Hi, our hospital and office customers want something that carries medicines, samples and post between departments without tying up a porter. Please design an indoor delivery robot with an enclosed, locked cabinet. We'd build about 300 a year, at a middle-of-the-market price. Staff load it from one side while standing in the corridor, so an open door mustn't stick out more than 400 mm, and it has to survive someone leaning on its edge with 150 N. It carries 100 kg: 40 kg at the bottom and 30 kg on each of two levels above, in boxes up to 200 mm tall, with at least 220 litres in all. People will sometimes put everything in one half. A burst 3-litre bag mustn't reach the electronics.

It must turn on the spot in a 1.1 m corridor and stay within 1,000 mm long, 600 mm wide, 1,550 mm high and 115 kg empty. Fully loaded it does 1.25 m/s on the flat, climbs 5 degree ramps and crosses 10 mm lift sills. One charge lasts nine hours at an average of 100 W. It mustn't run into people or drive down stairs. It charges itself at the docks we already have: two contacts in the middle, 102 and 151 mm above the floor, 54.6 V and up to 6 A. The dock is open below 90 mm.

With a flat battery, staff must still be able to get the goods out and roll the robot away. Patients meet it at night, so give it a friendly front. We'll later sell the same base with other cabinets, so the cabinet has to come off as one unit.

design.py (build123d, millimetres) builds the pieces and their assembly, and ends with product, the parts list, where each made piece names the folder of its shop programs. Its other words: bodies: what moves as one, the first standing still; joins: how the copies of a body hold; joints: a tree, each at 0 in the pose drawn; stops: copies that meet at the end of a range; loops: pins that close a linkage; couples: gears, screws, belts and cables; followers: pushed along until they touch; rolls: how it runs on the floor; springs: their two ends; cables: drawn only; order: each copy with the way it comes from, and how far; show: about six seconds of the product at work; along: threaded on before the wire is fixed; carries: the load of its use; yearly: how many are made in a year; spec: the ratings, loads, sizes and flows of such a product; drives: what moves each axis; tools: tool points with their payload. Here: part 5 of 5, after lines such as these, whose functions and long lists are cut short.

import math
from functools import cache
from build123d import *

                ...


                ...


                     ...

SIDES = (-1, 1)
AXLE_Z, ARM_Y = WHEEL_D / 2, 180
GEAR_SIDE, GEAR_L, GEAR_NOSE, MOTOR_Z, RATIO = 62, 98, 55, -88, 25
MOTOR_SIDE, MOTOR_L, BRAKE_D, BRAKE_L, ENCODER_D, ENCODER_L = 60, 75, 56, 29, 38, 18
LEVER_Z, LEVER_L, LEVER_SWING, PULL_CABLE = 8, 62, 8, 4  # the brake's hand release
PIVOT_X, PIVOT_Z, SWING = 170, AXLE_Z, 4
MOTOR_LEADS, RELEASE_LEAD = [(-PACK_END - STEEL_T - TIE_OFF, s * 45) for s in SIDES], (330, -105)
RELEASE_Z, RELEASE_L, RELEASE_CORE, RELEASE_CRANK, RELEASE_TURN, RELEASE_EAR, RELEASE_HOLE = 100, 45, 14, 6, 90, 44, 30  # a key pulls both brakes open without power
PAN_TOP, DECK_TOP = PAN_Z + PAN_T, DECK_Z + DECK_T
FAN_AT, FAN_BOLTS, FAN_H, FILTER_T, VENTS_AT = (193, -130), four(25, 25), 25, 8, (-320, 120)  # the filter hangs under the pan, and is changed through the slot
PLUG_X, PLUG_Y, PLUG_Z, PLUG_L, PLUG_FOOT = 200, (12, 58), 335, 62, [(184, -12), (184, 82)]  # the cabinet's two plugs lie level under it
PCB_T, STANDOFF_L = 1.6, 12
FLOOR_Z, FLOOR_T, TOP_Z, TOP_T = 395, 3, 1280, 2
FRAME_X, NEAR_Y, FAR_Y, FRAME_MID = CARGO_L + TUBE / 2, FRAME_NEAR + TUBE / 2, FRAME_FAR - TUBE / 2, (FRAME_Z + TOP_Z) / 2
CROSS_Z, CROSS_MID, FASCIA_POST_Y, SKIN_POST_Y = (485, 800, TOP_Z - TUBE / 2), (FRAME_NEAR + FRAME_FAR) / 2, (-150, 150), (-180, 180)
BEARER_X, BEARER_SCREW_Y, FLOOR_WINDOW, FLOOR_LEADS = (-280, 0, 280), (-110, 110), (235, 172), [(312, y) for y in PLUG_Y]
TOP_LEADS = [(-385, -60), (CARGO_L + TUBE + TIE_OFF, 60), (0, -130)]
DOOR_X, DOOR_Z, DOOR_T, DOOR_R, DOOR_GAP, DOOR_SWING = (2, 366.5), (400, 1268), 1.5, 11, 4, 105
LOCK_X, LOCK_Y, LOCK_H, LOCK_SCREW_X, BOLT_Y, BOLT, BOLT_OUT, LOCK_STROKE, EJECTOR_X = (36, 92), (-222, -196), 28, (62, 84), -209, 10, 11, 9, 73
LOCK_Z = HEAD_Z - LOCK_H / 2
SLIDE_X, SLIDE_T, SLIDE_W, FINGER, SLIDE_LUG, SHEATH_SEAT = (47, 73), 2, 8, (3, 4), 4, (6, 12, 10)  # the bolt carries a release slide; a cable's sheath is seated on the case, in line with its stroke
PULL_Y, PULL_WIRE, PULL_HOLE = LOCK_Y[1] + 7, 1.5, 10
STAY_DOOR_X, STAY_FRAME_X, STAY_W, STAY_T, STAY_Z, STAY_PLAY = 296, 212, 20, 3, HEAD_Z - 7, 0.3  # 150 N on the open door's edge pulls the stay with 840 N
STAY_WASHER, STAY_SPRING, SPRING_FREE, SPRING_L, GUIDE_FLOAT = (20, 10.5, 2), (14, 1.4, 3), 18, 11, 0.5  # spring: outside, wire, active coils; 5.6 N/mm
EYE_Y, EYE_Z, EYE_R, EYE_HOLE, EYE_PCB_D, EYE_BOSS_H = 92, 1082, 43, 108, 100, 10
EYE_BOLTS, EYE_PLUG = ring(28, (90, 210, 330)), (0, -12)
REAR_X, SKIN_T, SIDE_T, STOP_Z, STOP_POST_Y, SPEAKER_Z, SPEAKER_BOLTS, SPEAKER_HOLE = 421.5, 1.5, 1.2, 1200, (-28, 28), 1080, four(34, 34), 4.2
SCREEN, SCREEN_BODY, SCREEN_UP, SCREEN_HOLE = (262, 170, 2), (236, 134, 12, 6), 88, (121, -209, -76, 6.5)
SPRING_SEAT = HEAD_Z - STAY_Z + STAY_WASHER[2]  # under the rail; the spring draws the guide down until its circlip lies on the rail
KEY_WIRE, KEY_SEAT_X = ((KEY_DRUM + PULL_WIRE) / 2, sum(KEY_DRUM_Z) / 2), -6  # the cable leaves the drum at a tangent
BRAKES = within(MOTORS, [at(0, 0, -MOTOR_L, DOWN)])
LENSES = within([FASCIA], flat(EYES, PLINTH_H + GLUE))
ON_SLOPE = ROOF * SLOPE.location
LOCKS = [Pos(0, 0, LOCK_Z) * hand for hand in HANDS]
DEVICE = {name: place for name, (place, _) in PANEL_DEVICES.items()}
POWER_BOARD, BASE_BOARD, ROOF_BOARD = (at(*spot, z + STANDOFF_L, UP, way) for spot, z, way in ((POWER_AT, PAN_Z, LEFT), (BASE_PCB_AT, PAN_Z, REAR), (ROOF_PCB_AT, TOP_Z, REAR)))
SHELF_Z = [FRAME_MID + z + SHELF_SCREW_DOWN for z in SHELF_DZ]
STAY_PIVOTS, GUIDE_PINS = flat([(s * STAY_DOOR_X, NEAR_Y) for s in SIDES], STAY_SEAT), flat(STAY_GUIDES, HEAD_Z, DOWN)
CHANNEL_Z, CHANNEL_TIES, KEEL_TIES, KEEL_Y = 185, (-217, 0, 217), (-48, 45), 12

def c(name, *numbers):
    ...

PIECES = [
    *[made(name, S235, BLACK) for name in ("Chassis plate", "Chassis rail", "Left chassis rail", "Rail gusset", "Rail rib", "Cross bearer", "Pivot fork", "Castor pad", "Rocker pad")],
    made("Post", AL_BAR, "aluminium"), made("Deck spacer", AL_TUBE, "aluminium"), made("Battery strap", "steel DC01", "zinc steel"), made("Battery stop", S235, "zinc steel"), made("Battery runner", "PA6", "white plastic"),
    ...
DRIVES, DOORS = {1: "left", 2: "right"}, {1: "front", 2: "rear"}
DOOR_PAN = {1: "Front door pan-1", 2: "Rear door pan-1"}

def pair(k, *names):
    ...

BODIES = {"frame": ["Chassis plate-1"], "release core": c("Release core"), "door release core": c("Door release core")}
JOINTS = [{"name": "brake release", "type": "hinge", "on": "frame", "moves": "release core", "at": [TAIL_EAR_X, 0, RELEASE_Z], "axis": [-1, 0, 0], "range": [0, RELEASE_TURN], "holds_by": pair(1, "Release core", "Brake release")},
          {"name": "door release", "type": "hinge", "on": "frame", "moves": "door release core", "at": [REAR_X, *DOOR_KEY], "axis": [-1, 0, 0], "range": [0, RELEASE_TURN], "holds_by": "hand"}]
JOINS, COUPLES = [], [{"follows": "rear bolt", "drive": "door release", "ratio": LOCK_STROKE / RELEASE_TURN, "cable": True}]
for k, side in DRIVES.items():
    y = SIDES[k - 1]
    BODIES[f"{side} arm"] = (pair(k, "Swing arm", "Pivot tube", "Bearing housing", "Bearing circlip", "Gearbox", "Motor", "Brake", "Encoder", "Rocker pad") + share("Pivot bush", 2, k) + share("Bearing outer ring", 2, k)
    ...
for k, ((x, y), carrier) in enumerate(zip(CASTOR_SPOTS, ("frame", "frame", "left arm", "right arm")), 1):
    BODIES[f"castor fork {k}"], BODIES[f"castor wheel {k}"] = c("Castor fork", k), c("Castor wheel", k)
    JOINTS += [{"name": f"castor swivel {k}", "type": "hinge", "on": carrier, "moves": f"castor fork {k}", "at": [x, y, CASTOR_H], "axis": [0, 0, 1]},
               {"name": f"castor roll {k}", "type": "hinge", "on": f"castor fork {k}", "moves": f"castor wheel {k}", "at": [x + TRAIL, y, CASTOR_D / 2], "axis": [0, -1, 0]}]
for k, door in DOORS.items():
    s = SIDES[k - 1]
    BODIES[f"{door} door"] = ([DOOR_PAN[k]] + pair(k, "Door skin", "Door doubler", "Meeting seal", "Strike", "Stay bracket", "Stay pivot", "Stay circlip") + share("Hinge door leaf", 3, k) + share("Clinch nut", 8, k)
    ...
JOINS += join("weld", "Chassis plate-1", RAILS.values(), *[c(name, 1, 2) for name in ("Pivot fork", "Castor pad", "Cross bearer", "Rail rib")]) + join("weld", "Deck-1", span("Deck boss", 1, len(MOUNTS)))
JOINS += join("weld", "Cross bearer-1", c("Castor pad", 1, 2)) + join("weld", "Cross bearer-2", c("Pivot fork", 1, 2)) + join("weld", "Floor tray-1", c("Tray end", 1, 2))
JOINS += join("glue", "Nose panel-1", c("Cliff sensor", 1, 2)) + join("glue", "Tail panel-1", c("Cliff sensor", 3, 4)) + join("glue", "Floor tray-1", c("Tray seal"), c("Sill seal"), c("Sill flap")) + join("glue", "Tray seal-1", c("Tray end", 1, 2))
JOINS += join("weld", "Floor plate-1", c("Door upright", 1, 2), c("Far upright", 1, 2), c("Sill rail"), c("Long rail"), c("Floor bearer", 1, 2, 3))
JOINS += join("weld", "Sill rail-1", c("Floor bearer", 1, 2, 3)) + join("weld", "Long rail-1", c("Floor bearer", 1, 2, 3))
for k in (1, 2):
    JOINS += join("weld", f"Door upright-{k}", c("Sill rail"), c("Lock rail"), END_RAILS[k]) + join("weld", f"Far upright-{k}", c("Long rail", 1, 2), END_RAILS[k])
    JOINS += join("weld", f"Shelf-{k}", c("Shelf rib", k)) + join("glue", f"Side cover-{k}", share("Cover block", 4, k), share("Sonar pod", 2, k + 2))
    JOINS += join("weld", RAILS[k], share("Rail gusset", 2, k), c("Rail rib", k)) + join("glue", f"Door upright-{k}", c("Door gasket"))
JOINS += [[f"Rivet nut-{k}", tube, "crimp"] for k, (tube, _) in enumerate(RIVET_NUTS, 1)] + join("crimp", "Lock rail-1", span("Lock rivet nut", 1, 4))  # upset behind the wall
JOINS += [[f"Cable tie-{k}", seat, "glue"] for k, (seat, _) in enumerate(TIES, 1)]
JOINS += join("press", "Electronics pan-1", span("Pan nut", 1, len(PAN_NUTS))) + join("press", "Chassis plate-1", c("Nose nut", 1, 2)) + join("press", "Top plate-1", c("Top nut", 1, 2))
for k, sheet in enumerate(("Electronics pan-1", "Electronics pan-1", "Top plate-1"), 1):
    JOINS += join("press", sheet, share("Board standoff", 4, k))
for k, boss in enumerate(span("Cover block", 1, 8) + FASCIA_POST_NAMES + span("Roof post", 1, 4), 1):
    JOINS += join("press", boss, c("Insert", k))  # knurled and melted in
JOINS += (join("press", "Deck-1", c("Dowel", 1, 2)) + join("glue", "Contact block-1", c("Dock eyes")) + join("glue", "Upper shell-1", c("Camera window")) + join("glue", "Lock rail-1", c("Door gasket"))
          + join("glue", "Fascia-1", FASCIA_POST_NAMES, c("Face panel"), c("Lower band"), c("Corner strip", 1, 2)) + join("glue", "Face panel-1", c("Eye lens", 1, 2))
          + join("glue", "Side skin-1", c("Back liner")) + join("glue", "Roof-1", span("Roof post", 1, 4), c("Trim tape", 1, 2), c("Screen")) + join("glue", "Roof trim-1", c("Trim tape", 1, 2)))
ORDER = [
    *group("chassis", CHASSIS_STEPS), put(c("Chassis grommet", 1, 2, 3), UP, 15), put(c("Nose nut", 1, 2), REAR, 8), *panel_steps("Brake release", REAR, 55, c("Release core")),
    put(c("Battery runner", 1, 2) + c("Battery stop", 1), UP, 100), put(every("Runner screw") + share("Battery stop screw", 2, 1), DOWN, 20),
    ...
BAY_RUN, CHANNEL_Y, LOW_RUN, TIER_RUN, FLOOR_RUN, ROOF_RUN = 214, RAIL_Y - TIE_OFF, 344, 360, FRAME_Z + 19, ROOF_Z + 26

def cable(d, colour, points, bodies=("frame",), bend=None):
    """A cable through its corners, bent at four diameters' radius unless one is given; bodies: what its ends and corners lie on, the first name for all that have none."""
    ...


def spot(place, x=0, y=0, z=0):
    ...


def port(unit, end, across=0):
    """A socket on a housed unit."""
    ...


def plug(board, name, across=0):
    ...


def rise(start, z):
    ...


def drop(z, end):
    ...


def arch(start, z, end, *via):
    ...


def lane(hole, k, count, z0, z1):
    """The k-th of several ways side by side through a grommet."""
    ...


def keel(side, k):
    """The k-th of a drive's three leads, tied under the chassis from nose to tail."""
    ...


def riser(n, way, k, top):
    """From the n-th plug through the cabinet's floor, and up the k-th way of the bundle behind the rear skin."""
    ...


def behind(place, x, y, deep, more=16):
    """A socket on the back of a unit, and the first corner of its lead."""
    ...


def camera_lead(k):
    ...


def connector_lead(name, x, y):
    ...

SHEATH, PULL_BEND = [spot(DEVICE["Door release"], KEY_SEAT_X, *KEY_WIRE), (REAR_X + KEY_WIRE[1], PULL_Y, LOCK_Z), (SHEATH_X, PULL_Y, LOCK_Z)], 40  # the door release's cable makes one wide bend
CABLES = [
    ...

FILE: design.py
    cable(6, "blue", rise(port("Computer", 1, 10), TIER_RUN + 4) + [(70, 70, TIER_RUN + 4)] + connector_lead("Data connector", 0, 4)),
    cable(4, "yellow", rise(port("Safety relay", 1, 4), 352) + [(125, 80, 350)] + connector_lead("Data connector", 4, -3)),
    cable(4, "grey", rise(plug(BASE_BOARD, "J3"), 353) + [(20, 20, 353)] + connector_lead("Data connector", -4, -3)),
    cable(3, "grey", arch(plug(BASE_BOARD, "J7"), 327, port("Safety relay", -1, -26), (0, 10))),
    cable(3, "grey", behind(DEVICE["Range sensor"], 0, 0, 20, 20) + [(-290, -40, LOW_RUN)] + drop(LOW_RUN, plug(BASE_BOARD, "J10"))),
    cable(3, "black", arch(plug(BASE_BOARD, "J6"), 332, (FAN_AT[0] - 27, FAN_AT[1] + 16, PAN_TOP + FAN_H), (0, -90), (130, -90))),
    cable(5, "black", riser(0, 90, 4, ROOF_RUN - 6) + [(300, 20, ROOF_RUN), (98, 20, ROOF_RUN + 6)] + drop(ROOF_RUN + 6, plug(ROOF_BOARD, "J1"))),
    cable(4, "black", riser(0, 270, 5, ROOF_RUN - 8) + [(300, -10, ROOF_RUN)] + behind(ON_SLOPE, 108, SCREEN_UP + 55, SCREEN_BODY[2], 20)[::-1]),
    cable(4, "grey", riser(1, 45, 1, ROOF_RUN - 8) + drop(ROOF_RUN + 4, plug(ROOF_BOARD, "J2"))),
    cable(5, "blue", riser(1, 135, 2, ROOF_RUN - 6) + [(300, 0, ROOF_RUN)] + behind(ON_SLOPE, 90, SCREEN_UP + 55, SCREEN_BODY[2], 26)[::-1]),
    cable(4, "yellow", riser(1, 225, 3, STOP_Z - 130) + [(381, 0, STOP_Z - 60), (381, 0, STOP_Z - 9)]),
    cable(3, "black", riser(1, 315, 0, SPEAKER_Z - 150) + [(400, 30, SPEAKER_Z - 80), (400, 30, SPEAKER_Z - 41)]),
    cable(PULL_CABLE, "black", SHEATH, bend=PULL_BEND),
    cable(PULL_WIRE, "grey", [spot(DEVICE["Door release"], 0, *KEY_WIRE), SHEATH[1], (SLIDE_X[1], PULL_Y, LOCK_Z)], ("door release core", "frame", "rear bolt"), PULL_BEND),
    cable(3, "black", camera_lead(1) + lane(TOP_LEADS[0], 1, 4, TOP_Z - 20, ROOF_RUN - 8) + [(-280, 40, ROOF_RUN - 8), (0, 140, ROOF_RUN), (220, 140, ROOF_RUN)]
          + [(*TOP_LEADS[1], z) for z in (ROOF_RUN + 2, FLOOR_RUN - 7)] + [(*FLOOR_LEADS[1], z) for z in (FLOOR_RUN - 7, PLUG_Z)] + [(PLUG_X + PLUG_L, PLUG_Y[1], PLUG_Z)]),
    cable(3, "black", rise(port("Computer", 1, 25), TIER_RUN + 9) + [(80, 84, TIER_RUN + 9)] + connector_lead("Data connector", 6, 3)),
    cable(3, "grey", rise(plug(ROOF_BOARD, "J10"), ROOF_RUN + 2) + [(-240, -60, ROOF_RUN - 8), spot(DEVICE["Door button"], 0, 9, -14)]),
    cable(3, "grey", rise(plug(ROOF_BOARD, "J8"), ROOF_RUN) + [(160, -60, ROOF_RUN - 8), spot(DEVICE["Card reader"], 0, 9, -13.5)]),
]

for k, s in enumerate(SIDES):
    arm, motor_y, motor_end = f"{DRIVES[k + 1]} arm", ARM_Y + MOTOR_Z, GEAR_NOSE + MOTOR_L
    sockets = ((6, "orange", motor_end - 15, MOTOR_SIDE / 2 + 8, 0), (3, "black", motor_end + BRAKE_L - 7, BRAKE_D / 2, 45), (4, "green", motor_end + BRAKE_L + ENCODER_L / 2, ENCODER_D / 2, 45))
    for n, (d, colour, x, out, dip) in enumerate(sockets):
        y, z = s * (motor_y - out * cos(dip)), AXLE_Z - out * sin(dip)
        CABLES += [cable(d, colour, rise(port("Servo driver", 1, s * (25 + 15 * n)), 208) + lane(MOTOR_LEADS[k], n, 3, 208, 102 + 5 * n) + keel(s, n) + [(x, s * KEEL_Y, z - 8 * n), (x, y, z)], ("frame", arm, arm))]
    (u, v), = ring(s * RELEASE_CRANK, [-RELEASE_TURN / 2])
    pull = [spot(DEVICE["Brake release"], x, v, -RELEASE_L - PULL_CABLE) for x in (u, 40 * s)] + [(245, s * (motor_y - LEVER_L), AXLE_Z - 8)] + [spot(BRAKES[k], -LEVER_L, 0, z) for z in (BRAKE_L + 15, LEVER_Z + 4)]
    CABLES += [cable(PULL_CABLE, "black", pull, ("release core", "frame", arm, arm, f"{DRIVES[k + 1]} brake lever")),
               cable(4, "black", rise(plug(ROOF_BOARD, f"J{4 + k}"), ROOF_RUN + 8) + [(50 + 20 * k, 110, ROOF_RUN + 8)] + lane(TOP_LEADS[2], 1 - k, 2, ROOF_RUN - 6, LOCK_Z - 9) + [spot(LOCKS[k], 50, LOCK_Y[1] + y, -9 * s) for y in (25, 0)]),
               cable(3, "black", rise(plug(ROOF_BOARD, f"J{6 + k}"), ROOF_RUN + 14) + [(-200, 20 - 20 * k, ROOF_RUN + 4)] + lane(TOP_LEADS[0], 3 * k, 4, ROOF_RUN - 10, EYE_Z + 100) + behind(LENSES[k], *EYE_PLUG, EYE_BOSS_H + PCB_T, 25)[::-1])]

product = {
    "name": "Enclosed cabinet delivery robot",
    "yearly": 300,
    "pieces": {name: entry for lot in PIECES for name, entry in lot.items()},
    "bodies": BODIES,
    "joins": JOINS,
    "joints": JOINTS,
    "couples": COUPLES,
    "stops": [{"joint": f"{side} suspension", "at": a, "between": [f"Swing arm-{k}", f"Buffer-{n}"]} for k, side in DRIVES.items() for a, n in ((SWING, 2 * k), (-SWING, 2 * k - 1))]
             + [{"joint": f"{door} door", "at": DOOR_SWING, "between": pair(k, "Door stay", "Stay guide")} for k, door in DOORS.items()],
    "loops": [{"between": [f"{door} stay", "frame"], "at": [s * STAY_FRAME_X, NEAR_Y, STAY_Z + STAY_T / 2], "axis": [0, 0, 1], "type": "slot", "along": [1, 0, 0]} for s, door in zip(SIDES, DOORS.values())],
    "springs": [{"copy": f"Stay spring-{k}", **{end: ["frame", list(spot(pin, z=SPRING_SEAT + z))] for end, z in (("from", 0), ("to", SPRING_L))}} for k, pin in enumerate(GUIDE_PINS, 1)],
    "followers": [{"joint": f"{door} ejector", "between": [f"Lock ejector-{k}", DOOR_PAN[k]], "toward": 1} for k, door in DOORS.items()],
    "rolls": {"along": [-1, 0, 0], "wheels": [[f"{side} wheel", f"Tyre-{k}"] for k, side in DRIVES.items()] + [[f"castor roll {k}", f"Castor wheel-{k}"] for k in range(1, 5)]},
    # Wheels: 0.64 N m x 25 x 0.9, twice that at the peak; 3000 rpm / 25 gives 1.26 m/s. Loaded, 5 degrees and 0.3 m/s2 ask 13.6 N m of each
    # The nose lifts at 3.3 m/s2 with 100 kg centred, at 2.3 with 50 kg in the bay's rear half, at 1.6 with 100 kg there, and empty under a push of 135 N at 1200 high;
    # the controller speeds up with 0.3 m/s2, which makes 1.2 on the ramp; a brake stop in reverse with 100 kg in the rear half lifts the front castors by 1.5
    # Speeds, for a stop after 0.1 s: full speed (660 to stop) only forward over floor that the cameras have seen; 0.7 m/s (235) on the cliff sensors alone, and 0.5 down a ramp; 0.15 m/s in reverse
    # Locks: 100 N of goods on a door load the bolt with 15 N of friction
    "drives": [{"joint": f"{side} wheel", "by": pair(k, "Motor", "Motor rotor"), "rated": 14, "peak": 29, "speed": 720, "brake": True} for k, side in DRIVES.items()]
              + [{"joint": f"{door} lock", "by": pair(k, "Lock", "Lock rack"), "rated": 40, "peak": 60, "speed": 15} for k, door in DOORS.items()],
    # The rated load is 40 kg in the tub and 30 on each shelf; together they bear as at the middle of the lower shelf
    "tools": [{"on": "Shelf-1", "at": [0, CROSS_MID, SHELF_Z[0]], "payload_kg": 100}],
    "carries": [{"on": c("Floor tray"), "newtons": 400}, {"on": c("Shelf", 1), "newtons": 300}, {"on": c("Shelf", 2), "newtons": 300}],
    "cables": CABLES,
    "order": ORDER,
    "show": [{"light": True, "seconds": 0.3}, {"move": {"roll": 700}, "seconds": 2}, {"move": {"front lock": LOCK_STROKE, "rear lock": LOCK_STROKE}, "seconds": 0.6},
             {"move": {"front door": DOOR_SWING, "rear door": DOOR_SWING}, "seconds": 1.5}, {"move": {"front door": 0, "rear door": 0}, "seconds": 1.2}, {"move": {"front lock": 0, "rear lock": 0}, "seconds": 0.6},
             {"move": {f"castor swivel {k}": 180 for k in range(1, 5)}, "seconds": 0.6}, {"move": {"roll": 0}, "seconds": 1.5}],
    "spec": {"grams": 90000, "size": [897, 502, 1365], "volts": 48, "watts": 100, "run_hours": 9, "loads": [{"joint": f"{door} door", "newtons": 150} for door in DOORS.values()]},
}
